We need a plug-in 48 V rectifier module for our 1U telecom shelves. It takes mains or high-voltage DC and feeds the battery bus, 1,800 W at 53.5 V. Technicians swap modules while the site runs, often one-handed in a cramped cabinet. Plan on 100,000 a year at a factory cost under 110 dollars.

The shelf exists, so these sizes are fixed. A bay is 73 mm wide and 40.7 mm from floor to roof. At the back a 1.6 mm card edge enters the module, its middle 6.2 mm above the floor. It has five power positions 14.5 mm apart (from the right: line, neutral, earth, minus, plus, with earth in the middle) and a CAN pair between earth and minus. Earth must touch first, signals last. Pegs under the roof at the rear, 2 mm wide and 12 mm long, in up to seven places 8 mm apart from 17.5 mm off the left side, keep wrong modules out. The roof is 1 mm sheet with a lock slot 3 mm wide and 6 mm long, centred 5.5 mm from the bay's right side. The slot's front edge is 203 mm forward of the card's edge. The floor ends 3 mm short of that line, and in front of it the module may hang 1 mm lower. With the module locked, nothing may stand more than 15 mm in front of the slot, because of the cabinet door.

Full power is needed from 200 to 250 V in 55 °C air; reduced power is fine down to 100 V. It must also hold full power when the battery is down at 48 V. Neighbours sit on both sides, so air goes front to back, and heat loss must stay under 120 W. The output is isolated from the mains, and the case is IP20. Keep it under 1 kg. It should come out without tools and with a pull under 40 N. The handle and the lock must each take 100 N.

## Design

**What the numbers ask for**

Full power at 48 V means 1800 / 48 = 37.5 A through the plus and minus contacts. If the loss is 105 W, the mains side draws 1905 / 200 = 9.5 A. Carrying 105 W away in 55 °C air with a 15 K rise takes 105 / (1.08 × 1005 × 15) = 0.0064 m³/s, about 23 m³/h, through a case only 40 mm high. Air and heat therefore decide the layout.

**Getting a useful fan into 40.7 mm**

The card socket takes the bottom of the rear face and leaves 28.8 mm above it, so the fan goes in front and blows rearward. Two 40 mm fans are 80 mm wide and do not fit the bay. One 40 mm fan does not fit between the bottom plate and the cover either, because they are 37.7 mm apart. A 35 mm fan would fit, but at the same speed it moves only (35/40)³ = 67% of the air.

So the 40 mm fan passes through openings in both sheets. It stands 0.3 mm above the shelf floor and 0.4 mm below the roof. The rear grille is more than half open.

**Keeping the loss under 120 W**

A boost stage feeds a resonant half bridge, and the potted transformer carries the isolation. MOSFETs rectify the output, and one more cuts a failed module off the bus. Together these three lose 14 W at the output. Diodes in both places, at 0.7 V each, would lose 2 × 0.7 × 33.6 = 47 W and push the total to about 138 W. A low-drop bridge (13 W) and a silicon carbide boost diode (6 W) hold down the mains side.

**Side walls that are also the heat sinks**

The bridge, boost diode and boost MOSFETs put 29 W into the far wall. The other five devices put 28 W into the near one. Separate heat sinks on the board would take width from the magnetics, so the 4 mm side walls do the job, with fins only where no device sits.

An extrusion could carry the fins, but it would need milling for device seats, clip recesses, screw bosses and the bezel's barbs. At 100,000 a year and under 110 dollars, die-cast A380 gives all of these in one shot and leaves only facing, drilling and tapping. Steel walls of the same size would add about 140 g each and take an 850 g module past 1 kg.

Screws could hold the power devices, but in a TO-220 each needs an insulating bush and presses on the end of the tab, away from the chip. Ten sprung clips, two of them on the bridge, press each device through a 0.3 mm silicone pad.

**The case**

- The cover is 1 mm 5052 aluminium, folded down into the rear grille. Its seven slots are meant for the shelf's pegs, and three keys set the code.
- The bottom plate is 0.8 mm galvanised steel, which needs no further finish. Six raised tabs carry the board, and their screws run up into the walls with the heads clear of the shelf floor.
- A polycarbonate tray insulates the board from the plate and closes the gap under the walls.
- Two arched springs stand 3 mm above the cover and are pressed to 1.2 mm by the roof. They earth the case and take up play.

**Carrying 37.5 A through a card edge**

Each power position has one leaf above the card and one below, 18.75 A apiece at worst. A leaf's three fingers have 8 × 0.4 = 3.2 mm², so they run at 5.9 A/mm²; a single leaf would run at twice that. Each finger is pushed back 0.25 mm and presses with about 2.3 N. The earth leaves sit 1 mm further back toward the card, and the signal leaves have shorter beams that touch about 1 mm late.

**A handle that folds and a bolt that locks**

A fixed loop with the same room for a finger would stand 17.6 mm in front of the slot, over the 15 mm allowed. The loop therefore folds up against the bezel. Its cam lets a spring lift a steel bolt 2.8 mm into the roof; swinging the loop out pulls the bolt down and gives the grip.

A bolt moulded into the bezel would save a part. But the 3 mm slot and 1 mm of side play leave it 2 mm of width, and 100 N on 2 × 1 mm of roof edge is 50 MPa, too near polycarbonate's yield of about 60 MPa. The steel bolt passes the load straight to the cover's notch.

**Making it at 100,000 a year**

- Cover and plate come off progressive dies, with bend radii equal to the sheet.
- Clips, earthing springs and contacts are stamped from strip; the contacts are then plated. The lock bolt is blanked and blackened, and its spring is coiled.
- Tray, bezel, handle, keys, socket housing and light pipe are injection moulded; tray, bezel and housing have draft.
- Pads and liner are cut on steel-rule dies.
- The board has six layers with heavy copper.
- Fan, semiconductors, magnetics, screws, hinge pins and warning label are bought.

**Order of assembly**

1. Lay pads and devices on each wall and push the clips on. Press the contacts into their housing.
2. Put the housing, magnetics and both walls on the board and solder.
3. Lay the tray on the plate and the board on its tabs. Screw up into the walls over spring washers.
4. Fit the fan, drop in the light pipe, and snap on the bezel with warning label, handle and catch already on it.
5. Fit springs, keys and liner to the cover and screw it down. Label and seal.

**Check against the brief**

- Bay: met as drawn. The module is 72.1 mm wide over the seal. The bezel's top is 40.5 mm above the floor, 0.2 mm under the roof. Its lower edge uses the full 1 mm allowed in front of the floor. That leaves no tolerance, so this edge must be raised.
- Card positions, contact order and lock slot: met. The card's middle is 6.2 mm up, contacts are 14.5 mm apart with earth 1 mm early and signals 1 mm late, and the bolt is 5.5 mm from the right.
- Coding: open. The 11 mm slots may be short for 12 mm pegs; the buyer must say how far these reach past the card's edge.
- Front projection: met, 7.9 mm at most when locked, at the catch's foot.
- Full power in 55 °C air: to be tested. I estimate only 16 m³/h through the packed case, a rise of about 22 K. At 55 °C inlet and 195 V the estimates are 134 °C on the far wall and 148 °C at the hottest junction, at most 2 K under the usual 150 °C limit. The inlet must be opened up before release.
- Reduced power down to 100 V: to be tested; the mains contacts are sized for 10.4 A.
- High-voltage DC: to be tested, once the buyer gives its range.
- Full power at 48 V: to be tested; the contacts are sized for 37.5 A.
- Heat loss: 105 W calculated, to be tested.
- Air front to back: met.
- Isolation: to be tested on every module.
- IP20: met. The air openings are under 7 mm in their narrower direction, against a 12.5 mm probe.
- Mass: to be tested; 850 g is an estimate, as the capacitors and small board parts are not drawn.
- Removal without tools: met, as the loop draws the bolt. One-handed swapping on a live site: to be tested.
- Pull under 40 N: to be tested. Contacts give about 21 N and the earthing springs and weight about 10 N at a friction of 0.3. A thick card adds to that.
- Handle at 100 N: to be tested. The loop sees about 85 MPa. Moist PA6-GF30 breaks near 110 MPa at 23 °C and lower when warm, so the margin at 55 °C must be worked out first.
- Lock at 100 N: to be tested; the bolt's bearing stress is 67 MPa.
- Cost: still to be worked out before release. Die-cast walls, clips, a snap-on bezel and pressed-in contacts serve it.

Two weak spots stay open. The bezel's far snap loop may reach 116 °C, warm for polycarbonate under lasting load, so it needs a more heat-resistant plastic. The folded handle covers part of the inlet and must be reshaped to free it.

The bare walls of a module just pulled are too hot to hold, so the handle is the only safe grip for a bare hand. A yellow hot-surface triangle with 14 mm sides therefore sits on the bezel inside the folded loop, in view before anyone opens the handle. The swap instructions have the module drawn off its contacts by the handle and left in the bay to cool before it is taken out; how long that takes is still to be measured, and the buyer must be asked whether a swap can wait that long.

design.py (build123d, millimetres) builds the pieces and their assembly, and ends with product, the parts list, where each made piece names the folder of its shop programs. Its other words: bodies: what moves as one, the first standing still; joins: how the copies of a body hold; joints: a tree, each at 0 in the pose drawn; holds_by: the pair that keeps a setting, or hand, or load; stops: copies that meet at the end of a range; followers: pushed along until they touch; springs: their two ends; cables: drawn only; order: each copy with the way it comes from, and how far; show: about six seconds of the product at work; stands: false if it is held, hung or bolted down; mounted: what a wall, door or bench holds; part_of: the larger machine; yearly: how many are made in a year; spec: the ratings, loads, sizes and flows of such a product; tools: tool points with their payload. Part 1 of 2:

FILE: design.py
"""48 V, 1800 W plug-in rectifier module. The rear is at x = 0, the bezel toward +x; the near wall is at -y."""
import math

from build123d import *


LENGTH, HALF, HEIGHT, DEPTH = 210, 36, 41.5, 217
TOP, COVER_T = 40.5, 1
ROOF = TOP - COVER_T
PLATE_Z, PLATE_T = 1, 0.8
FLOOR, FRONT = PLATE_Z + PLATE_T, LENGTH - PLATE_T
BOARD_Z, BOARD_T = 6.4, 1.6
DECK = BOARD_Z + BOARD_T
PLAY = 0.1
WALL_Z, STEP_X, STEP_Z = 9, 18, 11.5
FAR_STEP = (24, 13)  # keeps the far wall clear of the line contact

# Screws, M2.5
THREAD, HEAD_D, SCREW_L, SCREW_HOLE = 2.5, 5.6, 8, 2.7
SCREW_X, SCREW_Y = (40, 104, 183), 32.5
FOOT_X, FOOT_Y, WASHER_D, WASHER_T = tuple(x - 1.5 for x in SCREW_X), 31.3, 4.8, 0.5
TOP_SCREWS = [(x, s * SCREW_Y) for s in (-1, 1) for x in SCREW_X]
FOOT_SCREWS = [(x, s * FOOT_Y) for s in (-1, 1) for x in FOOT_X]

# Cover
GRILLE_FOOT, VENT, VENT_PITCH, VENT_COUNT, VENT_Z = 11.7, (8.5, 5.2), (10, 6.7), (7, 3), 22.4
SLOT_Y = [-19 + 8 * i for i in range(7)]
KEYED = (4, 6, 7)
UPPER_VENT_Z, UPPER_VENT_W, CORNER_VENT = 33.4, 6.8, (-34.2, -26)
SLOT_W, SLOT_MOUTH, SLOT_NECK, SLOT_L, SLOT_END_W = 3.4, 2.2, 11, 13, 4.8
WINDOW_X, WINDOW_Y = 188, (-32, 10)
STOP_X, STOP_Y, STOP_L, RELIEF = 186.8, (-30, -23), 3, 1  # the tab behind the fan
PORTS, PORT_D = [(50 + 2.54 * i, -21) for i in range(6)], 1.6  # over the programming header
GAUGE_AT, GAUGE_D = (47.5, -31.5), 3.2
SEATS, SEAT_L, SEAT_W, SEAT_R, SEAT_H = [(33.5, -21), (169, 21)], 26, 10.4, 0.5, 0.8
EYE_X, EYE_W = (8.2, 12), 4.4  # at both ends of each seat, for the spring's tongues
SINK_HOLE = 4.2
LABEL_AT, LABEL, LABEL_T = (109, 1.5), (88, 50), 0.1
SEAL_X, SEAL_W, SEAL_LEGS = 182, 8.5, (7, 8)
LINER_T = 0.25
LINER = [(16, -2), (66, -2), (66, -23), (185, -23), (185, 13), (152, 13), (152, 23), (108, 23), (108, 28), (16, 28)]

# Earthing spring: a first straight, then (angle, inner radius, straight) for each bend
EARTH_T, EARTH_W, TONGUE_W, SLIT, EARTH_SLOPE, EARTH_R = 0.15, 10, 3.4, 0.4, 36, 14
EARTH_DROP = COVER_T + EARTH_T + 0.6
EARTH_FINGERS, EARTH_TONGUE = ([foot, (EARTH_SLOPE, 1, leg), (-2 * EARTH_SLOPE, EARTH_R, leg), (EARTH_SLOPE, 1, foot)]
                               for foot, leg in ((1.2, 1.3), (1.7, 1.3 + EARTH_DROP / math.sin(math.radians(EARTH_SLOPE)))))

# Coding key
KEY_X, KEY_W, KEY_CAP, KEY_ARM, KEY_WEB_X, KEY_BARB, KEY_STEM = -0.5, 4.6, 0.8, 1, 4, 0.45, (2.6, 4)

# Walls
WALL_T, PARTING, CAST_DRAFT, STOCK = 4, 1.4, 2.5, 0.5
INSIDE = HALF - WALL_T
RECESS_W, RECESS_D, NOTCH_Z, BAY = 10.4, 1.1, 35.4, 12.6
NEAR_CLIPS = (28, 75.5, 91, 121.4, 121.4 + BAY)
NEAR_EMPTY = (50.5, 63, *(NEAR_CLIPS[-1] + BAY * i for i in (1, 2, 3)))
BRIDGE_X, BOOST_X = 123.5, tuple(145 + BAY * i for i in range(3))
FAR_CLIPS = (BRIDGE_X - BAY / 2, BRIDGE_X + BAY / 2, *BOOST_X)
BOSS_W, BOSS_H, BOSS_Y, TAP_DEPTH, DRILL_D, DRILL_DEPTH, CHAMFER_D = 6, 12, 28.5, 7.8, 2.05, 10, 3.9
THIN_X, THIN_Y, BARB_X, BARB_Z, BARB_H = 193, 33.9, (198, 202), (13.3, 20.2), 1  # room and barb for the bezel's loop
SNAP_Y = {-1: THIN_Y - 0.05, 1: 29.8}  # the far loop passes inside the catch, right behind the handle's pin
# Fins along the air's way, inside each wall: from x, to x, depth, rows counted from below
FIN_Z, FIN_PITCH, FIN_T = 11.9, 5.15, 2.8
FINS = {-1: [(48, 66.5, 7, range(6)), (99.8, 111, 7, range(6)), (144.5, 177, 7, range(6))],
        1: [(85, 107.3, 5, range(4)), (101, 107.3, 11.5, range(4)), (45, 107.3, 5, [4]), (85, 107.3, 11.5, [4]), (45, 107.3, 11.5, [5]), (178.5, 192, 9.5, [3, 4])]}

# Power devices: JEDEC TO-220 with the middle lead formed forward, and a GBJ bridge
PAD_T, PAD_H, PAD_W = 0.3, 24, {"short": 14.4, "medium": 31.6, "long": 70}
DEVICE_Y, DEVICE_T, DEVICE_W, DEVICE_Z = INSIDE - PAD_T, 4.5, 10, (6, 15.2, 21.6)
FET_PINS, DIODE_PINS = [(2.54, 2.6), (0, 5.8), (-2.54, 2.6)], [(2.54, 2.6), (-2.54, 2.6)]
BRIDGE, BRIDGE_PINS = (30, 4, 24), [(x, 2.8) for x in (12.5, 2.5, -5, -12.5)]  # + ~ ~ -, from the left of the marked face, which looks into the case
LEAD_D, BRIDGE_LEAD, LEAD_L, LEAD_PLAY = 1, 1.35, 2.8, 0.25  # flat leads, over their corners

# Device clip: even when free, its flared tip passes outside the device's shoulder
CLIP_T, CLIP_W, CLIP_SLOT, CLIP_R, CLIP_FOOT, CLIP_FORK, CLIP_LEAN, CLIP_LEG = 0.8, 10, 3, 3.2, 9.4, 30, 5, 13.5
CLIP_GRIP = WALL_T - RECESS_D + PAD_T + DEVICE_T
CLIP_BACK = CLIP_GRIP + CLIP_LEG * math.sin(math.radians(CLIP_LEAN)) - 2 * CLIP_R - 0.1
CLIP = [ROOF - 0.1 - CLIP_T - CLIP_R - CLIP_FOOT, (-90, CLIP_R, CLIP_BACK), (-90 - CLIP_LEAN, CLIP_R, CLIP_LEG), (50, CLIP_R, 3.2)]

# Magnetics, wound to order: size, pins about the middle, wire
FILTER_AT, FILTER, FILTER_PINS = [(54, 17), (76.6, 17)], (24, 12), [(-4.5, 7), (4.5, 7), (4.5, -7), (-4.5, -7)]
CHOKE_AT, CHOKE, CHOKE_PINS = (171, -14), (28, 18), [(-5, 0), (5, 0)]
TANK_AT, TANK, TANK_PINS = (125.7, -12.5), (15, 21, 21), [(0, -6.5), (0, 6.5)]
TRAFO_AT, TRAFO, TRAFO_PINS = (98, -9.5), (32, 26, 29, 6.5), [(14, 5.5), (14, -5.5), (-13.5, -10), (-13.5, 0), (-13.5, 5), (-6.5, -10)]
WIRE_D, LITZ_D, BASE_T = 1.3, 2.2, 1.5

# Board and tray
BOARD_X, BOARD_HALF, BOARD_END, TONGUE_Y = 11, 34.5, 208.6, 9.8
TRAY_X, TRAY_T, TRAY_FLOOR, LUG_X, LUG_D = 17.5, 1.2, 1.4, (197.5, 207), 1.4
TAB_Y, TAB_BACK, TAB_FLAT = 27.8, 3.4, 3  # the bottom plate's raised tabs, about their screws
TAB = [0.5, (90, PLATE_T, BOARD_Z - FLOOR - 3 * PLATE_T), (-90, PLATE_T, TAB_FLAT + TAB_BACK)]
TAB_ROOT, TAB_GAP = TAB_FLAT + 3 * PLATE_T, 7.7

# Fan, 40 mm with holes on a 32 square
FAN_S, FAN_T, FAN_P, FAN_HOLE, FAN_FL, FAN_BORE, FAN_HUB, FAN_BLADES, FAN_ARM = 40, 20, 32, 3.5, 3.5, 37.4, 20, 5, 2.5
FAN_X, FAN_Y, FAN_Z, FAN_LEAD_X = FRONT - FAN_T, -11, PLATE_Z + 0.3 + FAN_S / 2, 191  # clear of the face that the module slides on
FAN_PLUG, FAN_PLUG_PITCH, FAN_PLUG_H = (193, 13.8), 2, 6
WELL_X, WELL_Y = FAN_X - 0.3, (FAN_Y - 20.5, FAN_Y + 20.5)  # where the fan sinks into tray and bottom plate
INLET_D, INLET_Z, STRIP_Y, FLANGE_Y, LIP_Z = FAN_BORE, (4.2, 38.9), (-30, 8), 26.6, 9  # the front flange
PEGS, FAN_SCREWS = ([(FAN_Y + s * FAN_P / 2, FAN_Z + up * FAN_P / 2) for s in (-1, 1)] for up in (-1, 1))
PEG_D, PEG_L, FAN_SCREW_D, FAN_SCREW_L, FAN_HEAD = 3.2, 6, 4, 8, (6, 1.5)

SOCKET_L, SOCKET_Z, CARD_SLOT, CARD_STOP, MOUTH = 15, 2, 1.9, 9.5, (4, 1.5)
POLES = [14.5 * i for i in (2, 1, 0, -1, -2)]  # line, neutral, earth, minus, plus
GAPS = [(a + b) / 2 for a, b in zip(POLES, POLES[1:])]
SIGNAL_Y = GAPS[2]  # CAN high over the card, CAN low under it
CELL_X, CELL_H, CELL_PLAY = 1.2, 2.1, 0.4
POWER_W, SIGNAL_W, FINGER_SLIT, FINGER_SLITS = 9, 1.2, 0.5, (-1.6, 1.6)
LEAF_T, LEAF_X, LEAF_LEAD, SOLDER = 0.4, 20, 1, 0.08  # earth stands LEAF_LEAD ahead; the solder under the tails takes up the board's tolerance
POWER_LEAF, SIGNAL_LEAF = ([3, (55, 0.8, 0.91), (-55, 0.8, 2), (-slope, 0.8, beam), (slope + 35, 0.8, 1.3)]  # tail, step, back against the cell's roof, beam, lead-in
                           for slope, beam in ((13, 8.3), (15, 7.2)))  # each dips 0.25 into the card's room, the signal's 1 later
BARB_AT, POWER_BARBS, SIGNAL_BARBS, BARB_BITE = (5.85, 7.15), 10.5, 2.3, 0.06  # from the tail's end, and across; they are pressed into grooves under the roof

# Bezel
CURVE = [(214.6, -HALF), (216.6, -26), (DEPTH, -16), (215.6, -4), (213.5, 6), (212.6, 17), (212.9, 27), (214.5, HALF)]
DRAFT, SLAT, RIM, GRILLE_ROWS, RIBS = 1, 1.2, 2.2, 5, (-32.6, FAN_Y, -1, 8.8)
PLENUM, PLENUM_D = (RIBS[0] + SLAT / 2, FAN_Y - SLAT / 2, 12, 35), 2  # behind the slats, so that air from the blind openings reaches the fan
SNAP_X, SNAP_Z, SNAP_ROOT, SNAP_TIP, SNAP_PLAY = 194, (9.5, 24), {-1: 1.7, 1: 2.6}, 1.35, 0.2  # the loops that snap over the walls' barbs
SNAP_WINDOW = (-THIN_Y - 0.3, 0.5 - INSIDE)
LAMP_Y, LAMP_Z, LAMP_X, PIPE, EAR = (14, 18.5, 23), 30, 206.5, 2.5, (2, 1)
NECK_Y, NECK_Z = (LAMP_Y[0] - PIPE / 2, LAMP_Y[-1] + PIPE / 2), (LAMP_Z - PIPE / 2, LAMP_Z + PIPE)

# Handle and catch
PIVOT_X, PIVOT_Z, PIN_D, PIN_L, PIN_HOLE, HANDLE_T = 214.5, 7.6, 2, 10, 1.96, 4.5
HUB_Y, KNUCKLE_Y, PIN_Y = ((-10, -5.5), (29.8, 35)), ((-5.3, -1.8), (24.6, 29.6)), (-13.2, 25)  # a pull closes the loop against the knuckles
GUSSET_Z, POCKET_Z, LEG_Y, LOOP_R = 15, 24, 31.4, 0.8
POCKET_X = PIVOT_X - HANDLE_T / 2 - 0.05
WARNING_AT, WARNING_SIDE = (POCKET_X, 16.6, 3), 14  # on the pocket's floor, inside the folded loop
LOOP_OUT = [(217, -10), (220.5, -6.5), (226, 3), (229.5, 14), (230, 22), (226.5, 30.5), (221.2, 34.4), (217.5, 35)]
LOOP_IN = [(217.3, -5.5), (219.5, -1.8), (224.2, 8), (226.1, 19.5), (224.4, 26.7), (221.4, 30.5), (218.8, LEG_Y)]
CATCH_Y, CATCH_T, NOTCH_X, NOTCH_W, LIFT, RAMP_H = 31, 1.5, 207, 2.2, 2.8, 2.7
CATCH_ROOM, CATCH_UNDER, CATCH_R, CAM_R = CATCH_T + 0.4, 0.5, 0.3, HANDLE_T / 2 + LIFT
SPRING_X, SPRING_Z, SPRING_D, SPRING_WIRE = 207.3, (SNAP_Z[1], 34.1), 4.8, 0.6
STEM_X, BOLT_X, BOLT_Z = (LENGTH + PLAY, PIVOT_X - HANDLE_T / 2 - PLAY), NOTCH_X + 0.2, HEIGHT - PLAY
SOLE_Z, ARM_Z, TOE_X = PIVOT_Z - CAM_R, ROOF - PLAY - LIFT, PIVOT_X + CAM_R + 0.5
CATCH = [(STEM_X[0], SOLE_Z - 2.2), (TOE_X, SOLE_Z - 2.2), (TOE_X, SOLE_Z), (STEM_X[1], SOLE_Z),  # the foot under the cam
         (STEM_X[1], BOLT_Z), (STEM_X[1] - 0.5, BOLT_Z), (BOLT_X, BOLT_Z - RAMP_H), (BOLT_X, ARM_Z),  # the bolt and its ramp
         (SPRING_X - 2.8, ARM_Z), (SPRING_X - 2.8, SPRING_Z[1]), (SPRING_X - 1.1, SPRING_Z[1]), (SPRING_X - 1.1, SPRING_Z[1] - 7),  # arm and finger for the spring
         (SPRING_X + 1.1, SPRING_Z[1] - 7), (SPRING_X + 1.1, SPRING_Z[1]), (STEM_X[0], SPRING_Z[1]),
         (STEM_X[0], 20), (FRONT, 19), (FRONT, LIP_Z + CATCH_UNDER), (STEM_X[0], LIP_Z + CATCH_UNDER)]  # the stop over the flange's lip

CUT = Mode.SUBTRACT


def rect(x0, x1, y0, y1, radius=0, mode=Mode.ADD):
    """A rectangle in the open sketch, given by its sides."""
    with Locations(((x0 + x1) / 2, (y0 + y1) / 2)):
        size = abs(x1 - x0), abs(y1 - y0)
        RectangleRounded(*size, radius, mode=mode) if radius else Rectangle(*size, mode=mode)


def outline(*points, mode=Mode.ADD):
    """A polygon in the open sketch, through points in either order."""
    turn = sum(a[0] * b[1] - a[1] * b[0] for a, b in zip(points, points[1:] + points[:1]))
    Polygon(*(points if turn > 0 else points[::-1]), align=None, mode=mode)


def strip(path, t):
    """The section of a bent strip that starts along +x with its underside at the origin."""
    with BuildSketch() as section:
        with BuildLine():
            leg = Line((0, t / 2), (path[0], t / 2))
            for angle, radius, length in path[1:]:
                bend = JernArc(leg @ 1, leg % 1, radius + t / 2, angle)
                leg = Line(bend @ 1, bend @ 1 + (bend % 1) * length)
        trace(line_width=t)
    return section.sketch


def rearward(x, y, z):
    """The plane of a strip that starts here and runs toward the rear."""
    return Plane((x, y, z), x_dir=(-1, 0, 0), z_dir=(0, 1, 0))


def on_wall(side, x, y, z):
    """The place of a piece whose +y looks into the case from that wall."""
    return Location((x, side * y, z), (0, 0, 0 if side < 0 else 180))


def tail_x(y):
    """Where the tails of the contacts at this y end."""
    return LEAF_X - LEAF_LEAD * (y == 0)


def on_board(side, y):
    """The place of a contact over the board (1) or under it (-1)."""
    return Location((tail_x(y), y, BOARD_Z + BOARD_T / 2 + side * (BOARD_T / 2 + SOLDER)), (90 - 90 * side, 0, 0))


def make_cover():
    bend = 2 * COVER_T
    with BuildPart() as cover:
        with BuildSketch(rearward(LENGTH, 0, ROOF)):
            add(strip([LENGTH - bend, (-90, COVER_T, TOP - bend - GRILLE_FOOT)], COVER_T))
        extrude(amount=HALF, both=True)
        # Rear grille; the upper row runs half way round the bend
        with BuildSketch(Plane.YZ):
            with Locations((0, VENT_Z)), GridLocations(*VENT_PITCH, *VENT_COUNT):
                RectangleRounded(*VENT, 0.5)
        extrude(amount=COVER_T, mode=CUT)
        for y0, y1 in [CORNER_VENT, *((y - UPPER_VENT_W / 2, y + UPPER_VENT_W / 2) for y in SLOT_Y)]:
            with BuildSketch(Plane.XZ.offset(-y1)):
                outline((0, UPPER_VENT_Z), (bend, UPPER_VENT_Z), (bend, TOP - bend), (0, TOP))
            extrude(amount=y1 - y0, mode=CUT)
        # Coding slots, fan window, notch for the catch, holes
        with BuildSketch(Plane.XY.offset(TOP)):
            for y in SLOT_Y:
                for x0, x1, w in ((0, SLOT_MOUTH, SLOT_END_W), (0, SLOT_L, SLOT_W), (SLOT_NECK, SLOT_L, SLOT_END_W)):
                    rect(x0, x1, y - w / 2, y + w / 2)
            rect(WINDOW_X, LENGTH, *WINDOW_Y)
            rect(STOP_X - 0.5, WINDOW_X, STOP_Y[0] - RELIEF, STOP_Y[1] + RELIEF)
            rect(NOTCH_X, LENGTH, CATCH_Y - NOTCH_W / 2, CATCH_Y + NOTCH_W / 2)
            with Locations(*PORTS):
                Circle(PORT_D / 2)
            with Locations(GAUGE_AT):
                Circle(GAUGE_D / 2)
        extrude(amount=-bend, mode=CUT)
        with Locations(*[(x, y, TOP) for x, y in TOP_SCREWS]):
            CounterSinkHole(SINK_HOLE / 2, HEAD_D / 2, bend, 90)
        with BuildSketch(Plane.XZ.offset(-STOP_Y[1])):
            with Locations((STOP_X - 0.5, ROOF)):
                add(strip([0.5, (-90, COVER_T, STOP_L)], COVER_T))
        extrude(amount=STOP_Y[1] - STOP_Y[0])
        # Spring seats: embossed down, each with two eyes
        for z, mode in ((ROOF, Mode.ADD), (TOP, CUT)):
            with BuildSketch(Plane.XY.offset(z - SEAT_H)), Locations(*SEATS):
                RectangleRounded(SEAT_L, SEAT_W, SEAT_R)
            extrude(amount=SEAT_H, taper=-45, mode=mode)
        with BuildSketch(Plane.XY.offset(TOP)), Locations(*SEATS):
            for s in (-1, 1):
                rect(s * EYE_X[0], s * EYE_X[1], -EYE_W / 2, EYE_W / 2)
        extrude(amount=-bend, mode=CUT)
    return cover.part


def make_earth_spring():
    """At each end two fingers lie on the seat, and the tongue between them hooks under it."""
    with BuildPart() as spring:
        for path, z, width in ((EARTH_FINGERS, 0, EARTH_W), (EARTH_TONGUE, -EARTH_DROP, TONGUE_W)):
            section = strip(path, EARTH_T)
            with BuildSketch(rearward(section.bounding_box().center().X, 0, z)):
                add(section)
            extrude(amount=width / 2, both=True)
            if path is EARTH_FINGERS:
                with BuildSketch():
                    for s in (-1, 1):
                        rect(s * EYE_X[0], s * SEAT_L, -TONGUE_W / 2 - SLIT, TONGUE_W / 2 + SLIT)
                extrude(amount=3, both=True, mode=CUT)
    return spring.part


def make_key():
    """Slides along a coding slot until its barb springs up into the slot's wide end."""
    under = -COVER_T - PLAY
    with BuildPart() as key:
        with BuildSketch(Plane.XZ):
            rect(KEY_X, SLOT_L - PLAY, 0, KEY_CAP)
            rect(KEY_X, SLOT_MOUTH - PLAY, under, 0)
            rect(KEY_X, SLOT_L - PLAY, under - KEY_ARM, under)
            outline((SLOT_NECK + PLAY, under), (SLOT_L - PLAY, under), (SLOT_NECK + 0.5, under + KEY_BARB), (SLOT_NECK + PLAY, under + KEY_BARB))
        extrude(amount=KEY_W / 2, both=True)
        for width, depth in ((SLOT_W - PLAY, -under), KEY_STEM):
            with BuildSketch(Plane.XZ):
                rect(KEY_X, KEY_WEB_X, -depth, 0)
            extrude(amount=width / 2, both=True)
    return key.part


def wall_casting(side):
    """A wall as die-cast, with stock on its top edge and under its feet."""
    clips, empty, (step, step_z) = (NEAR_CLIPS, NEAR_EMPTY, (STEP_X, STEP_Z)) if side < 0 else (FAR_CLIPS, (), FAR_STEP)
    parting = Plane.XZ.offset(HALF - PARTING)
    rear, top = COVER_T + PLAY, ROOF + STOCK
    with BuildPart() as wall:
        with BuildSketch(parting, mode=Mode.PRIVATE) as side_view:
            outline((rear, step_z), (step, step_z), (step + 0.5, WALL_Z), (FRONT, WALL_Z), (FRONT, top), (rear + 1.5, top), (rear, top - 1.5))
            for x in clips:
                rect(x - RECESS_W / 2, x + RECESS_W / 2, NOTCH_Z, top, mode=CUT)
        extrude(side_view.sketch, PARTING, taper=CAST_DRAFT)
        extrude(side_view.sketch, WALL_T - PARTING, dir=(0, 1, 0), taper=CAST_DRAFT)
        with BuildSketch(parting):
            for x, foot in zip(SCREW_X, FOOT_X):
                rect(x - BOSS_W / 2, x + BOSS_W / 2, ROOF - BOSS_H, top, 0.8)
                rect(foot - BOSS_W / 2, foot + BOSS_W / 2, DECK - STOCK, DECK + BOSS_H, 0.8)
        extrude(amount=HALF - PARTING - BOSS_Y, dir=(0, 1, 0), taper=CAST_DRAFT)
        for x0, x1, depth, rows in FINS[side]:
            with BuildSketch(parting), Locations(*[(0, FIN_Z + FIN_PITCH * n) for n in rows]):
                rect(x0, x1, -FIN_T / 2, FIN_T / 2, 0.8)
            extrude(amount=WALL_T - PARTING + depth, dir=(0, 1, 0), taper=CAST_DRAFT)
        # Recesses for the clips, and the room and barb for the bezel's loop
        with BuildSketch():
            for x in clips + empty:
                outline(*[(x + s * (RECESS_W / 2 + lean), y) for s, lean, y in ((-1, 0.1, -HALF), (1, 0.1, -HALF), (1, 0, RECESS_D - HALF), (-1, 0, RECESS_D - HALF))])
            outline((THIN_X, -INSIDE), (THIN_X + 0.5, -THIN_Y), (LENGTH, -THIN_Y), (LENGTH, -INSIDE))
        extrude(amount=HEIGHT, mode=CUT)
        tip = BARB_H - SNAP_Y[side]
        with BuildSketch(Plane.XZ.offset(-tip)):
            rect(*BARB_X, *BARB_Z)
        extrude(amount=THIN_Y + tip, taper=-CAST_DRAFT)
        with BuildSketch():
            outline((BARB_X[1] - 2, tip), (BARB_X[1], tip), (BARB_X[1], tip - BARB_H))
        extrude(amount=HEIGHT, mode=CUT)
    return wall.part if side < 0 else wall.part.mirror(Plane.XZ)

def make_wall(side):
    with BuildPart() as wall:
        add(wall_casting(side))
        split(bisect_by=Plane.XY.offset(ROOF), keep=Keep.BOTTOM)
        split(bisect_by=Plane.XY.offset(DECK), keep=Keep.TOP)
        mouths = [Location((x, side * SCREW_Y, ROOF)) for x in SCREW_X]
        with Locations(*mouths):
            CounterSinkHole(THREAD / 2, CHAMFER_D / 2, TAP_DEPTH, 90)
        with Locations(*mouths, *[Location((x, side * FOOT_Y, DECK), (180, 0, 0)) for x in FOOT_X]):
            Hole(THREAD / 2, TAP_DEPTH)
            Hole(DRILL_D / 2, DRILL_DEPTH)
    return wall.part


def make_near_wall():
    return make_wall(-1)


def make_far_wall():
    return make_wall(1)

def make_clip():
    """The origin lies on the floor of a recess, at the fingers' tips."""
    with BuildPart() as clip:
        with BuildSketch(Plane((0, 0, 0), x_dir=(0, 0, 1), z_dir=(1, 0, 0))):
            add(strip(CLIP, CLIP_T))
        extrude(amount=CLIP_W / 2, both=True)
        with BuildSketch(Plane.YZ):
            rect(-1, CLIP_R, 0, HEIGHT)
            rect(0, 2 * CLIP_GRIP, CLIP_FORK - CLIP_FOOT, HEIGHT)
        extrude(amount=CLIP_SLOT / 2, both=True, mode=CUT)
        fillet(clip.edges().filter_by(Axis.Y).group_by(Axis.Z)[0], 1)
    return clip.part


def make_insulator(size):
    with BuildPart() as pad:
        with BuildSketch(Plane.XZ):
            rect(-PAD_W[size] / 2, PAD_W[size] / 2, 0, PAD_H, 1)
        extrude(amount=-PAD_T)
    return pad.part


def leads(pins, d, top):
    """Leads in the open part, from under the board up to a height over it."""
    with Locations(*[(x, y, -LEAD_L) for x, y in pins]):
        Cylinder(d / 2, LEAD_L + top, align=(Align.CENTER, Align.CENTER, Align.MIN))


def make_to220(pins):
    """The origin lies on the board, under the back of the tab."""
    foot, shoulder, top = DEVICE_Z
    with BuildPart() as device:
        with BuildSketch(Plane.YZ):
            rect(0, DEVICE_T, foot, shoulder)
            rect(0, 1.3, shoulder, top)
        extrude(amount=DEVICE_W / 2, both=True)
        with Locations(Location((0, 0, top - 2.8), (90, 0, 0))):
            Hole(1.8)
        if len(pins) == 3:
            with BuildSketch(Plane.YZ):
                rect(pins[0][1] - 0.25, pins[1][1], foot - 2.5, foot - 2)
                rect(pins[0][1] - 0.25, pins[0][1] + 0.25, foot - 2, foot)
            extrude(amount=0.4, both=True)
            leads(pins[1:2], LEAD_D, foot - 2)
        leads([pins[0], pins[-1]], LEAD_D, foot)
    return device.part


def make_bridge():
    width, foot, top = BRIDGE
    with BuildPart() as bridge:
        with BuildSketch(Plane.XZ):
            rect(-width / 2, width / 2, foot, top, 1)
        extrude(amount=-DEVICE_T)
        leads(BRIDGE_PINS, BRIDGE_LEAD, foot)
    return bridge.part


def make_toroid(size, pins, plane):
    """A wound ring that stands on a base."""
    d, width = size
    with BuildPart() as choke:
        with BuildSketch(plane):
            with Locations((0, BASE_T + d / 2 - 0.4)):
                Circle(d / 2 - WIRE_D / 2)
                with PolarLocations(d / 2 - WIRE_D / 2, 36):
                    Circle(WIRE_D / 2)
                Circle(d / 6, mode=CUT)
            rect(-0.4 * d, 0.4 * d, 0, BASE_T)
        extrude(amount=width / 2, both=True)
        leads(pins, WIRE_D, 0)
    return choke.part


def make_ferrite(size, pins, wire):
    """A pair of ferrite halves round a taped winding, on a base."""
    x, y, z = size
    with BuildPart() as unit:
        with BuildSketch():
            RectangleRounded(x, y, 1)
        extrude(amount=BASE_T)
        with BuildSketch(Plane.YZ):
            rect(-y / 2, y / 2, BASE_T, z)
            rect(-0.4 * y, 0.4 * y, 0.2 * z, 0.85 * z, mode=CUT)
        extrude(amount=0.3 * x, both=True)
        with BuildSketch(Plane.XY.offset(0.2 * z)):
            Ellipse(0.48 * x, 0.38 * y)
        extrude(amount=0.65 * z)
        leads(pins, wire, 0)
    return unit.part


def make_potted(size, pins, wire):
    """A transformer potted in an insulating case, from which only the pins stand out."""
    x, y, z, corner = size
    with BuildPart() as unit:
        with BuildSketch():
            RectangleRounded(x, y, corner)
        extrude(amount=z)
        with BuildSketch(Plane.XY.offset(z)):
            RectangleRounded(x - 1.2, y - 1.2, corner - 0.6)
        extrude(amount=-0.3, mode=CUT)
        leads(pins, wire, 0)
    return unit.part


# The parts on the board that are pieces of their own: reference: (piece, place, pins, lead)
MOUNTED = {
    "D1": ("Bridge rectifier", on_wall(1, BRIDGE_X, DEVICE_Y, DECK), BRIDGE_PINS, BRIDGE_LEAD),
    "D2": ("Boost diode", on_wall(1, BOOST_X[2], DEVICE_Y, DECK), DIODE_PINS, LEAD_D),
    **{ref: (piece, on_wall(side, x, DEVICE_Y, DECK), FET_PINS, LEAD_D) for ref, piece, side, x in (
        ("Q1", "Boost MOSFET", 1, BOOST_X[0]), ("Q2", "Boost MOSFET", 1, BOOST_X[1]),
        ("Q3", "Primary MOSFET", -1, NEAR_CLIPS[4]), ("Q4", "Primary MOSFET", -1, NEAR_CLIPS[3]),
        ("Q5", "Secondary MOSFET", -1, NEAR_CLIPS[1]), ("Q6", "Secondary MOSFET", -1, NEAR_CLIPS[2]), ("Q7", "OR-ing MOSFET", -1, NEAR_CLIPS[0]))},
    **{ref: ("Filter choke", Location((*at, DECK)), FILTER_PINS, WIRE_D) for ref, at in zip(("L1", "L2"), FILTER_AT)},
    "L3": ("Boost choke", Location((*CHOKE_AT, DECK)), CHOKE_PINS, WIRE_D),
    "L4": ("Resonant inductor", Location((*TANK_AT, DECK), (0, 0, 90)), TANK_PINS, LITZ_D),
    "T1": ("Transformer", Location((*TRAFO_AT, DECK)), TRAFO_PINS, LITZ_D)}
BOARD = [(BOARD_X, -BOARD_HALF), (WELL_X - 1, -BOARD_HALF), (WELL_X - 1, TONGUE_Y), (BOARD_END, TONGUE_Y), (BOARD_END, BOARD_HALF), (BOARD_X, BOARD_HALF)]
BOARD_R = 1


def places(piece):
    return [place for name, place, _, _ in MOUNTED.values() if name == piece]


def make_board():
    with BuildPart() as board:
        with BuildSketch() as plan:
            outline(*BOARD)
            fillet(plan.vertices(), BOARD_R)
            with Locations(*FOOT_SCREWS):
                Circle(SCREW_HOLE / 2, mode=CUT)
            for _, place, pins, lead in MOUNTED.values():
                with Locations(Pos(Z=-DECK) * place), Locations(*pins):
                    Circle((lead + LEAD_PLAY) / 2, mode=CUT)
        extrude(amount=BOARD_T)
    return board.part


def tray_windows():
    """The tray's openings for the fan and for the bottom plate's tabs, which its rim clears."""
    with BuildPart() as windows:
        with BuildSketch(Plane.XY.offset(FLOOR)):
            for x, y in FOOT_SCREWS:
                rect(x - TAB_BACK - 0.5, x + TAB_ROOT - 0.2, math.copysign(TAB_Y - 0.5, y), math.copysign(HALF + 1, y))
            rect(WELL_X, LENGTH, *WELL_Y)
        extrude(amount=BOARD_Z + 0.4 - FLOOR, taper=3 * DRAFT)
    return windows.part


def make_tray():
    end = FRONT - PLATE_T
    with BuildPart() as tray:
        with BuildSketch(Plane.XY.offset(FLOOR)):
            rect(TRAY_X, end, -HALF, HALF)
        extrude(amount=WALL_Z - FLOOR, taper=DRAFT / 2)
        with BuildSketch(Plane.XY.offset(FLOOR + TRAY_FLOOR)):
            rect(0, LENGTH, TRAY_T - HALF + PLAY, HALF - TRAY_T - PLAY)
        extrude(amount=WALL_Z, taper=-DRAFT / 2, mode=CUT)
        add(tray_windows(), mode=CUT)
        with BuildSketch(Plane.XY.offset(FLOOR)):
            rect(*LUG_X, -HALF, TRAY_T - HALF)
        extrude(amount=-PLATE_T)
    return tray.part


def make_bottom_plate():
    bend = 2 * PLATE_T
    with BuildPart() as plate:
        with BuildSketch(Plane.XZ):
            with Locations((TRAY_X, PLATE_Z)):
                add(strip([LENGTH - bend - TRAY_X, (90, PLATE_T, TOP - PLATE_Z - bend)], PLATE_T))
        extrude(amount=HALF, both=True)
        with BuildSketch():
            rect(WELL_X, LENGTH, *WELL_Y)
            rect(LUG_X[0] - 0.2, LUG_X[1] + 0.2, -HALF, LUG_D - HALF)
            for x, y in FOOT_SCREWS:
                rect(x - TAB_GAP, x + TAB_ROOT + TAB[0], math.copysign(TAB_Y - RELIEF, y), math.copysign(HALF, y))
        extrude(amount=PLATE_Z + bend, mode=CUT)
        # Raised tabs: they carry the board, and their screws stay clear of the shelf
        for x, y in FOOT_SCREWS:
            with BuildSketch(rearward(x + TAB_ROOT + TAB[0], math.copysign((HALF + TAB_Y) / 2, y), PLATE_Z)):
                add(strip(TAB, PLATE_T))
            extrude(amount=(HALF - TAB_Y) / 2, both=True)
        with Locations(*[(x, y, BOARD_Z) for x, y in FOOT_SCREWS]):
            Hole(SCREW_HOLE / 2 + PLAY, 2 * PLATE_T)
        # Front flange: air inlet, and openings for pegs, screws, light pipe, loops and catch
        with BuildSketch(Plane.YZ.offset(FRONT)):
            with Locations((FAN_Y, FAN_Z)):
                Circle(INLET_D / 2)
            rect(-HALF, HALF, *INLET_Z, mode=Mode.INTERSECT)
            for holes, d in ((PEGS, PEG_D), (FAN_SCREWS, FAN_SCREW_D)):
                with Locations(*holes):
                    Circle(d / 2 + PLAY)
            rect(NECK_Y[0] - 0.3, NECK_Y[1] + 0.3, NECK_Z[0] - 0.3, TOP)
            rect(*SNAP_WINDOW, SNAP_Z[0] - 0.5, SNAP_Z[1] + 0.5)
            rect(FLANGE_Y, HALF, LIP_Z, TOP)
            rect(-HALF, STRIP_Y[0], ROOF - PLAY, TOP)
            rect(STRIP_Y[1], HALF, ROOF - PLAY, TOP)
        extrude(amount=PLATE_T, mode=CUT)
    return plate.part


def socket_cells():
    """The rooms for contacts and board, which open toward the front; each contact's barbs have grooves that end in a stop."""
    mouth, centre = Plane.YZ.offset(SOCKET_L), BOARD_Z + BOARD_T / 2
    inner, roof = BOARD_T / 2, BOARD_T / 2 + CELL_H
    with BuildPart() as cells:
        with BuildSketch(mouth):
            for y, w in [(y, POWER_W + CELL_PLAY) for y in POLES] + [(y, SIGNAL_W + CELL_PLAY) for y in GAPS]:
                for s in (-1, 1):
                    rect(y - w / 2, y + w / 2, centre + s * inner, centre + s * roof)
        extrude(amount=SOCKET_L - CELL_X, dir=(-1, 0, 0), taper=DRAFT / 2)
        for y, w in [(y, POWER_BARBS - BARB_BITE) for y in POLES] + [(SIGNAL_Y, SIGNAL_BARBS - BARB_BITE)]:
            with BuildSketch(mouth):
                for s in (-1, 1):
                    rect(y - w / 2, y + w / 2, centre + s * (roof - LEAF_T - 0.05), centre + s * roof)
            extrude(amount=SOCKET_L - tail_x(y) + BARB_AT[1], dir=(-1, 0, 0))
        with BuildSketch(mouth):
            rect(-BOARD_HALF - 0.2, BOARD_HALF + 0.2, BOARD_Z - 0.15, DECK + 0.15)
        extrude(amount=SOCKET_L - BOARD_X, dir=(-1, 0, 0), taper=DRAFT / 2)
    return cells.part


def socket_mouth():
    """The funnel and slot for the backplane, and the notches in both lips, which open toward the rear."""
    centre, (funnel, lead) = BOARD_Z + BOARD_T / 2, MOUTH
    with BuildPart() as mouth:
        with BuildSketch(Plane.XZ):
            half = [(0, funnel / 2), (lead, CARD_SLOT / 2 + PLAY), (CARD_STOP, CARD_SLOT / 2)]
            outline(*[(x, centre + z) for x, z in half], *[(x, centre - z) for x, z in half[::-1]])
        extrude(amount=BOARD_HALF + 0.2, both=True)
        with BuildSketch(Plane.YZ):
            for y in POLES:
                rect(y - 3.8, y + 3.8, STEP_Z - 0.8, STEP_Z)
                rect(y - 1.1, y + 1.1, SOCKET_Z + 0.9, BOARD_Z - CELL_H + 0.2)
        extrude(amount=CELL_X)
    return mouth.part


def make_socket_housing():
    with BuildPart() as housing:
        with BuildSketch(Plane.YZ.offset(CELL_X), mode=Mode.PRIVATE) as face:
            rect(-HALF, HALF, SOCKET_Z, STEP_Z)
            for y in POLES:
                rect(y - 3, y + 3, PLATE_Z, SOCKET_Z)  # skids, level with the bottom plate
        extrude(face.sketch, SOCKET_L - CELL_X, taper=DRAFT / 2)
        extrude(face.sketch, -CELL_X)
        with BuildSketch(Plane.YZ.offset(CELL_X)):
            rect(1 - INSIDE, INSIDE - 1, STEP_Z - 0.5, GRILLE_FOOT + 1)  # the ridge that the grille's foot holds
        extrude(amount=1.5)
        add([socket_cells(), socket_mouth()], mode=CUT)
    return housing.part


def make_contact(path, width, barbs, slits=()):
    """A leaf that is pressed into the housing; its tail straddles the board's edge and is soldered there. The origin is the tail's end."""
    with BuildPart() as leaf:
        with BuildSketch(rearward(0, 0, 0)):
            add(strip(path, LEAF_T))
        extrude(amount=barbs / 2, both=True)
        with BuildSketch():
            rect(-LEAF_X, 0, -width / 2, width / 2)
            rect(-BARB_AT[1], -BARB_AT[0], -barbs / 2, barbs / 2)
            for y in slits:
                rect(-LEAF_X, -BARB_AT[1], y - FINGER_SLIT / 2, y + FINGER_SLIT / 2, mode=CUT)
        extrude(amount=2 * CELL_H, both=True, mode=Mode.INTERSECT)
    return leaf.part


def bezel_recesses():
    """What opens toward the rear: the catch's groove, the seats of the handle's pins and the light pipe, the plenum, and room for the fan's screws."""
    back, r, head = Plane.YZ.offset(LENGTH), PIN_D / 2 + PLAY, FAN_HEAD[0] / 2 + 0.15
    with BuildPart() as recesses:
        with BuildSketch(back):
            rect(CATCH_Y - CATCH_ROOM / 2, CATCH_Y + CATCH_ROOM / 2, 0, HEIGHT)
        extrude(amount=STEM_X[1] + 0.15 - LENGTH)
        for y0, y1 in ((PIN_Y[0] - 0.5, HUB_Y[0][0] - PLAY), KNUCKLE_Y[0], (KNUCKLE_Y[1][0], CATCH_Y)):
            with BuildSketch(Plane.XZ.offset(-y1)):
                with Locations((PIVOT_X, PIVOT_Z)):
                    Circle(r)
                outline((LENGTH, PIVOT_Z - r - PLAY), (PIVOT_X, PIVOT_Z - r), (PIVOT_X, PIVOT_Z + r), (LENGTH, PIVOT_Z + r + PLAY))
            extrude(amount=y1 - y0)
        with BuildSketch(back):
            rect(NECK_Y[0] - EAR[0] - 0.3, NECK_Y[1] + EAR[0] + 0.3, NECK_Z[0] - 0.3, NECK_Z[1] + 0.3)
        extrude(amount=EAR[1] + 2 * PLAY, taper=DRAFT)
        with BuildSketch(back):
            rect(*PLENUM)
        extrude(amount=PLENUM_D, taper=3 * DRAFT)
        with BuildSketch(back), Locations(*FAN_SCREWS):
            Circle(head)
        extrude(amount=FAN_HEAD[1] + 0.3)
    return recesses.part


def snap_window(side):
    """The opening in one of the bezel's loops, which widens toward that wall."""
    with BuildPart() as window:
        with BuildSketch(Plane.XZ.offset(-side * (SNAP_Y[side] - SNAP_ROOT[side]))):
            rect(BARB_X[0] - SNAP_PLAY, BARB_X[1] + 0.3, BARB_Z[0] - 0.3, BARB_Z[1] + 0.3)
        extrude(amount=HALF, dir=(0, side, 0), taper=-DRAFT / 2)
    return window.part


def make_bezel():
    back, floor = Plane.YZ.offset(LENGTH), POCKET_X
    pitch, knuckle = (HEIGHT - 2 * RIM + SLAT) / GRILLE_ROWS, DEPTH - PIVOT_X
    with BuildPart() as bezel:
        with BuildSketch():
            with BuildLine():
                Spline(*CURVE)
                Polyline(CURVE[-1], (LENGTH, HALF), (LENGTH, -HALF), CURVE[0])
            make_face()
        extrude(amount=HEIGHT)
        with BuildSketch(back):
            rect(-HALF, HALF, 0, HEIGHT, 0.8)
        extrude(amount=10, taper=DRAFT, mode=Mode.INTERSECT)
        # Grille, lamp holes, and the pocket that the handle folds into
        with BuildSketch(back):
            for y0, y1 in zip(RIBS, RIBS[1:]):
                for n in range(GRILLE_ROWS):
                    rect(y0 + SLAT / 2, y1 - SLAT / 2, RIM + n * pitch, RIM + (n + 1) * pitch - SLAT)
            rect(PIN_Y[0] - 2, RIBS[-1], 0, PIVOT_Z + knuckle + 1.2, mode=CUT)  # solid behind the handle's hinge
            with Locations(PEGS[0]):
                rect(-PEG_D / 2 - 0.2, PEG_D / 2 + 0.2, -PEG_D, PEG_D / 2 + 0.2, mode=CUT)
        extrude(amount=10, taper=-DRAFT / 2, mode=CUT)
        with BuildSketch(back), Locations(*[(y, LAMP_Z) for y in LAMP_Y]):
            Circle(PIPE / 2 + PLAY)
        extrude(amount=10, mode=CUT)
        with BuildSketch(Plane.YZ.offset(floor)):
            rect(HUB_Y[0][0] - 2 * PLAY, HALF + 1, -1, POCKET_Z)
        extrude(amount=10, taper=-DRAFT / 2, mode=CUT)
        # A knuckle inside each of the handle's hubs; the far one has a gusset up to the far loop
        for (y0, y1), top in zip(KNUCKLE_Y, (PIVOT_Z + knuckle + 1, GUSSET_Z)):
            with BuildSketch(Plane.XZ.offset(-y1)):
                with Locations((PIVOT_X, PIVOT_Z)):
                    Circle(knuckle)
                outline((floor - 0.5, PIVOT_Z - knuckle - 1), (PIVOT_X, PIVOT_Z - knuckle), (PIVOT_X, PIVOT_Z + knuckle), (floor - 0.5, top))
            extrude(amount=y1 - y0)
        add(bezel_recesses(), mode=CUT)
        # The catch's spring stands on this ledge and on the far loop
        with BuildSketch(back):
            rect(CATCH_Y + CATCH_ROOM / 2, THIN_Y - 0.3, SPRING_Z[0] - 4, SPRING_Z[0])
        extrude(amount=LENGTH - SPRING_X + SPRING_D / 2, dir=(-1, 0, 0), taper=DRAFT / 2)
        # Pegs for the fan, and a loop for each wall
        with BuildSketch(back):
            with Locations(*PEGS):
                Circle(PEG_D / 2)
        extrude(amount=PEG_L, dir=(-1, 0, 0), taper=DRAFT)
        for side, face in SNAP_Y.items():
            for x, thickness, lean in ((LENGTH, SNAP_ROOT[side], 0), (SNAP_X, SNAP_TIP, 0.15)):
                with BuildSketch(Plane.YZ.offset(x)):
                    rect(side * (face - lean - thickness), side * (face - lean), SNAP_Z[0] + lean, SNAP_Z[1] - lean)
            loft(ruled=True)
            add(snap_window(side), mode=CUT)
    return bezel.part


def make_handle():
    """A loop that folds up against the bezel. Open, its cams stop against the bezel and the far one holds the catch down on its flat end;
    shut, the catch has risen and presses on that cam's flank."""
    (near0, near1), (_, far1), r = *HUB_Y, HANDLE_T / 2
    with BuildPart() as handle:
        with BuildSketch():
            with BuildLine():
                Spline(*LOOP_OUT)
                Spline(*LOOP_IN)
                Polyline(LOOP_OUT[0], (PIVOT_X, near0), (PIVOT_X, near1), LOOP_IN[0])
                Polyline(LOOP_OUT[-1], (PIVOT_X, far1), (PIVOT_X, LEG_Y), LOOP_IN[-1])
            make_face()
        extrude(amount=r, both=True)
        fillet(handle.edges().filter_by(GeomType.BSPLINE), LOOP_R)
        for y0, y1 in HUB_Y:
            with BuildSketch(Plane.XZ.offset(-y1)) as hub:
                outline((PIVOT_X - r, 0), (PIVOT_X - r + 0.05, -CAM_R), (PIVOT_X + r - 0.05, -CAM_R), (PIVOT_X + r, 0))
                fillet(hub.vertices().group_by(Axis.Y)[0], 0.5)
                with Locations((PIVOT_X, 0)):
                    Circle(r)
            extrude(amount=y1 - y0)
        with Locations(Location((PIVOT_X, 0, 0), (90, 0, 0))):
            Hole(PIN_HOLE / 2, HALF)
    return handle.part

def make_catch():
    """Its spring lifts the bolt into the roof of the bay; the roof's edge presses it down by its ramp, and the handle's cam by its foot."""
    with BuildPart() as catch:
        with BuildSketch(Plane.XZ) as plan:
            outline(*CATCH)
            fillet(plan.vertices(), CATCH_R)
        extrude(amount=CATCH_T / 2, both=True)
    return catch.part

def make_catch_spring():
    with BuildPart() as spring:
        with BuildSketch():
            Circle(SPRING_D / 2)
            Circle(SPRING_D / 2 - SPRING_WIRE, mode=CUT)
        extrude(amount=SPRING_Z[1] - SPRING_Z[0])
    return spring.part


def make_pin():
    """ISO 8751 coiled spring pin."""
    with BuildPart() as pin:
        Cylinder(PIN_D / 2, PIN_L, align=(Align.CENTER, Align.CENTER, Align.MIN))
        chamfer(pin.edges().filter_by(GeomType.CIRCLE), 0.2)
        Hole(PIN_D / 2 - 0.3)
    return pin.part


def make_light_pipe():
    """Three bars stand over the lamps and turn their light forward by a face at 45 degrees. Its ears lie between front flange and bezel."""
    x0, x1, foot = LAMP_X - PIPE / 2, LAMP_X + PIPE / 2, DECK + 1.4
    with BuildPart() as pipe:
        for y in LAMP_Y:
            with BuildSketch(Plane.XZ.offset(-y)):
                outline((x0, foot), (x1, foot), (x1, LAMP_Z + PIPE / 2), (x0, LAMP_Z - PIPE / 2))
            extrude(amount=PIPE / 2, both=True)
        for x, ear, length in ((x1, 0, LENGTH - x1), (LENGTH, *EAR)):
            with BuildSketch(Plane.YZ.offset(x)):
                rect(NECK_Y[0] - ear, NECK_Y[1] + ear, *NECK_Z)
            extrude(amount=length)
        with BuildSketch(Plane.YZ.offset(LENGTH)):
            with Locations(*[(y, LAMP_Z) for y in LAMP_Y]):
                Circle(PIPE / 2 - 0.05)
        extrude(amount=CURVE[5][0] - LENGTH)
        chamfer(pipe.edges().group_by(Axis.X)[-1], 0.3)
    return pipe.part


def make_fan_frame():
    """The outlet face lies on z = 0, and the air flows toward -z."""
    with BuildPart() as frame:
        with BuildSketch():
            RegularPolygon(FAN_S / 2 - 0.2, 8, major_radius=False, rotation=22.5)
            with GridLocations(FAN_P, FAN_P, 2, 2):
                Circle(FAN_HOLE)
        extrude(amount=FAN_T)
        with BuildSketch(Plane.XY, Plane.XY.offset(FAN_T - FAN_FL)):
            RectangleRounded(FAN_S, FAN_S, FAN_HOLE)
        extrude(amount=FAN_FL)
        Hole(FAN_BORE / 2)
        with GridLocations(FAN_P, FAN_P, 2, 2):
            Hole(FAN_HOLE / 2)
        with BuildSketch():
            Circle(FAN_HUB / 2)
            with PolarLocations(FAN_HUB / 2 - 1, 3, -90):
                Rectangle(FAN_BORE / 2 - FAN_HUB / 2 + 1.5, 2.4, align=(Align.MIN, Align.CENTER))
        extrude(amount=FAN_ARM)
    return frame.part


def make_fan_rotor():
    low, high, tip = FAN_ARM + 0.4, FAN_T - 0.8, FAN_BORE / 2 - 0.6
    with BuildPart() as blade:
        for r, lean in ((FAN_HUB / 2 - 3, 60), (tip + 1, 38)):
            c, s = math.cos(math.radians(lean)), math.sin(math.radians(lean))
            with BuildSketch(Plane((r, 0, (low + high) / 2), (0, c, s), (1, 0, 0))):
                Rectangle(0.8 * (high - low) / s, 1)
        loft(ruled=True)
        Cylinder(tip, 2 * FAN_T, mode=Mode.INTERSECT)
    with BuildPart() as rotor:
        with BuildSketch(Plane.XY.offset(low)):
            Circle(FAN_HUB / 2)
        extrude(amount=high - low)
        fillet(rotor.edges().group_by(Axis.Z)[-1], 1)
        for k in range(FAN_BLADES):
            add(blade.part.rotate(Axis.Z, 360 / FAN_BLADES * k))
    return rotor.part


def make_cover_screw():
    """ISO 10642 sizes, with a six-lobe recess."""
    with BuildPart() as screw:
        with BuildSketch(Plane.XZ):
            outline((0, 0), (HEAD_D / 2, 0), (THREAD / 2, (THREAD - HEAD_D) / 2), (THREAD / 2, 0.25 - SCREW_L), (1, -SCREW_L), (0, -SCREW_L))
        revolve(axis=Axis.Z)
        with BuildSketch():
            Circle(1.2)
            with PolarLocations(1.3, 6):
                Circle(0.42, mode=CUT)
        extrude(amount=-1.1, mode=CUT)
    return screw.part


def make_foot_screw():
    with BuildPart() as screw:
        with BuildSketch(Plane.XZ):
            outline((0, 2.1), (1.45, 2.1), (2.5, 0.9), (2.5, 0), (THREAD / 2, 0), (THREAD / 2, 0.3 - SCREW_L), (0.95, -SCREW_L), (0, -SCREW_L))
        revolve(axis=Axis.Z)
        with BuildSketch(Plane.XY.offset(2.1)):
            Rectangle(2.6, 0.6)
            Rectangle(0.6, 2.6)
        extrude(amount=-1.3, mode=CUT)
    return screw.part


def make_fan_screw():
    d, height = FAN_HEAD
    with BuildPart() as screw:
        with BuildSketch(Plane.XZ):
            outline((0, height), (d / 2 - 0.5, height), (d / 2, height - 0.5), (d / 2, 0), (FAN_SCREW_D / 2, 0), (FAN_SCREW_D / 2, 1 - FAN_SCREW_L), (1.5, -FAN_SCREW_L), (0, -FAN_SCREW_L))
        revolve(axis=Axis.Z)
        with BuildSketch(Plane.XY.offset(height)):
            Rectangle(3.2, 0.8)
            Rectangle(0.8, 3.2)
        extrude(amount=-height, mode=CUT)
    return screw.part


def make_washer():
    """Conical and serrated, pressed flat; its 0.4 of spring travel keeps the earth's joints tight as the board settles."""
    with BuildPart() as washer:
        with BuildSketch():
            Circle(WASHER_D / 2)
            Circle(SCREW_HOLE / 2, mode=CUT)
            with PolarLocations(WASHER_D / 2, 9):
                Rectangle(0.8, 0.2, mode=CUT)
        extrude(amount=WASHER_T)
    return washer.part


def make_liner():
    with BuildPart() as liner:
        with BuildSketch() as plan:
            outline(*LINER)
            fillet(plan.vertices(), 2)
        extrude(amount=LINER_T)
    return liner.part


def make_label():
    with BuildPart() as label:
        with BuildSketch():
            RectangleRounded(*LABEL, 2)
        extrude(amount=LABEL_T)
    return label.part


def make_warning_label():
    """A triangle that stands on one side and faces forward."""
    with BuildPart() as label:
        with BuildSketch(Plane.YZ) as plan:
            outline((-WARNING_SIDE / 2, 0), (WARNING_SIDE / 2, 0), (0, WARNING_SIDE * math.sqrt(0.75)))
            fillet(plan.vertices(), 1)
        extrude(amount=LABEL_T)
    return label.part


def make_seal():
    """Folded over the cover's edge, on the near front screw."""
    with BuildPart() as seal:
        with BuildSketch(Plane.YZ):
            rect(-LABEL_T, SEAL_LEGS[0], 0, LABEL_T)
            rect(-LABEL_T, 0, -SEAL_LEGS[1], 0)
        extrude(amount=SEAL_W / 2, both=True)
    return seal.part


if __name__ == "__main__":
    clip, key, earth_spring, mosfet = make_clip(), make_key(), make_earth_spring(), make_to220(FET_PINS)
    power, signal = make_contact(POWER_LEAF, POWER_W, POWER_BARBS, FINGER_SLITS), make_contact(SIGNAL_LEAF, SIGNAL_W, SIGNAL_BARBS)
    cover_screw, foot_screw, fan_screw, washer, pin = make_cover_screw(), make_foot_screw(), make_fan_screw(), make_washer(), make_pin()
    pad, filter_choke = make_insulator("medium"), make_toroid(FILTER, FILTER_PINS, Plane.YZ)
    fan = Plane((FAN_X, FAN_Y, FAN_Z), x_dir=(0, 0, 1), z_dir=(1, 0, 0)).location
    assembly = Compound(children=[
        Location() * make_bottom_plate(),  # Bottom plate-1
        Location() * make_tray(),  # Tray-1
        Pos(Z=BOARD_Z) * make_board(),  # Main board-1
        Location() * make_socket_housing(),  # Socket housing-1
        *[on_board(side, y) * power for side in (1, -1) for y in POLES],  # Power contact
        *[on_board(side, SIGNAL_Y) * signal for side in (1, -1)],  # Signal contact
        places("Bridge rectifier")[0] * make_bridge(),  # Bridge rectifier-1
        places("Boost diode")[0] * make_to220(DIODE_PINS),  # Boost diode-1
        *[place * mosfet for place in places("Boost MOSFET")],  # Boost MOSFET
        *[place * mosfet for place in places("Primary MOSFET")],  # Primary MOSFET
        *[place * mosfet for place in places("Secondary MOSFET")],  # Secondary MOSFET
        places("OR-ing MOSFET")[0] * mosfet,  # OR-ing MOSFET-1
        *[place * filter_choke for place in places("Filter choke")],  # Filter choke
        places("Boost choke")[0] * make_toroid(CHOKE, CHOKE_PINS, Plane.XZ),  # Boost choke-1
        places("Resonant inductor")[0] * make_ferrite(TANK, TANK_PINS, LITZ_D),  # Resonant inductor-1
        places("Transformer")[0] * make_potted(TRAFO, TRAFO_PINS, LITZ_D),  # Transformer-1
        Location() * make_near_wall(),  # Near wall-1
        Location() * make_far_wall(),  # Far wall-1
        on_wall(-1, NEAR_CLIPS[0], INSIDE, WALL_Z + 0.5) * make_insulator("short"),  # Short insulator-1
        *[on_wall(-1, (a + b) / 2, INSIDE, WALL_Z + 0.5) * pad for a, b in (NEAR_CLIPS[1:3], NEAR_CLIPS[3:])],  # Medium insulator
        on_wall(1, FOOT_X[2] - (BOSS_W + PAD_W["long"]) / 2 - 0.5, INSIDE, WALL_Z + 0.5) * make_insulator("long"),  # Long insulator-1
        *[on_wall(s, x, HALF - RECESS_D, CLIP_FOOT) * clip for s, row in ((-1, NEAR_CLIPS), (1, FAR_CLIPS)) for x in row],  # Device clip
        *[Pos(x, y, BOARD_Z - PLATE_T - WASHER_T) * washer for x, y in FOOT_SCREWS],  # Lock washer
        *[Location((x, y, BOARD_Z - PLATE_T - WASHER_T), (180, 0, 0)) * foot_screw for x, y in FOOT_SCREWS],  # Foot screw
        fan * make_fan_frame(),  # Fan frame-1
        fan * make_fan_rotor(),  # Fan rotor-1
        *[Location((LENGTH, y, z), (0, 90, 0)) * fan_screw for y, z in FAN_SCREWS],  # Fan screw
        Location() * make_bezel(),  # Bezel-1
        Pos(*WARNING_AT) * make_warning_label(),  # Warning label-1
        Pos(Z=PIVOT_Z) * make_handle(),  # Handle-1
        *[Location((PIVOT_X, y, PIVOT_Z), (-90, 0, 0)) * pin for y in PIN_Y],  # Handle pin
        Pos(Y=CATCH_Y) * make_catch(),  # Catch-1
        Pos(SPRING_X, CATCH_Y, SPRING_Z[0]) * make_catch_spring(),  # Catch spring-1
        Location() * make_light_pipe(),  # Light pipe-1
        Location() * make_cover(),  # Cover-1
        *[Pos(x, y, TOP - SEAT_H) * earth_spring for x, y in SEATS],  # Earthing spring
        *[Pos(0, SLOT_Y[n - 1], TOP) * key for n in KEYED],  # Coding key
        Pos(Z=ROOF - LINER_T) * make_liner(),  # Liner-1
        *[Pos(x, y, TOP) * cover_screw for x, y in TOP_SCREWS],  # Cover screw
        Pos(*LABEL_AT, TOP) * make_label(),  # Label-1
        Pos(SEAL_X, -HALF, TOP) * make_seal(),  # Seal-1
    ])


def copies(piece, count, first=1):
    return [f"{piece}-{n}" for n in range(first, first + count)]


def made(folder, material, finish, **more):
    return {"folder": folder, "material": material, "finish": finish, **more}


def bought(name, material, finish, grams, **more):
    return {"bought": name, "material": material, "finish": finish, "grams": grams, **more}


UP, DOWN, AHEAD, ASTERN = [0, 0, 1], [0, 0, -1], [1, 0, 0], [-1, 0, 0]
FAN = "fan 40 x 40 x 20, 12 V, 7 W, 20 CFM, 450 Pa, ball bearings, four-wire lead with plug"
CONTACTS = copies("Power contact", 10) + copies("Signal contact", 2)
MAGNETICS = [*copies("Filter choke", 2), "Boost choke-1", "Resonant inductor-1", "Transformer-1"]
NEAR_DEVICES = [*copies("Primary MOSFET", 2), *copies("Secondary MOSFET", 2), "OR-ing MOSFET-1"]
FAR_DEVICES = ["Bridge rectifier-1", "Boost diode-1", *copies("Boost MOSFET", 2)]
NEAR_PADS = ["Short insulator-1", *copies("Medium insulator", 2)]
SPRING_AT, NEAR, FAR = [SPRING_X, CATCH_Y], [0, -1, 0], [0, 1, 0]

product = {
    "name": "48 V 1800 W plug-in telecom rectifier module",
    "yearly": 100000,
    "part_of": "1U power shelf",
    "pieces": {
        "Cover": made("cover", "aluminium 5052-H32", "brushed aluminium"),
        "Near wall": made("near_wall", "aluminium A380", "aluminium"),
        "Far wall": made("far_wall", "aluminium A380", "aluminium"),
        "Bottom plate": made("bottom_plate", "galvanised steel DX51D", "zinc steel"),
        "Tray": made("tray", "PC V0", "black plastic"),
        "Main board": made("main_board", "FR4", "green"),
        "Socket housing": made("socket_housing", "PBT-GF30 V0", "black plastic"),
        "Power contact": made("power_contact", "copper", "silver", flexible=True),  # C18080, a spring copper of 80% conductivity
        "Signal contact": made("signal_contact", "phosphor bronze", "gold", flexible=True),
        "Device clip": made("device_clip", "stainless spring steel 301", "stainless steel", flexible=True),
        "Earthing spring": made("earthing_spring", "stainless spring steel 301", "stainless steel", flexible=True),
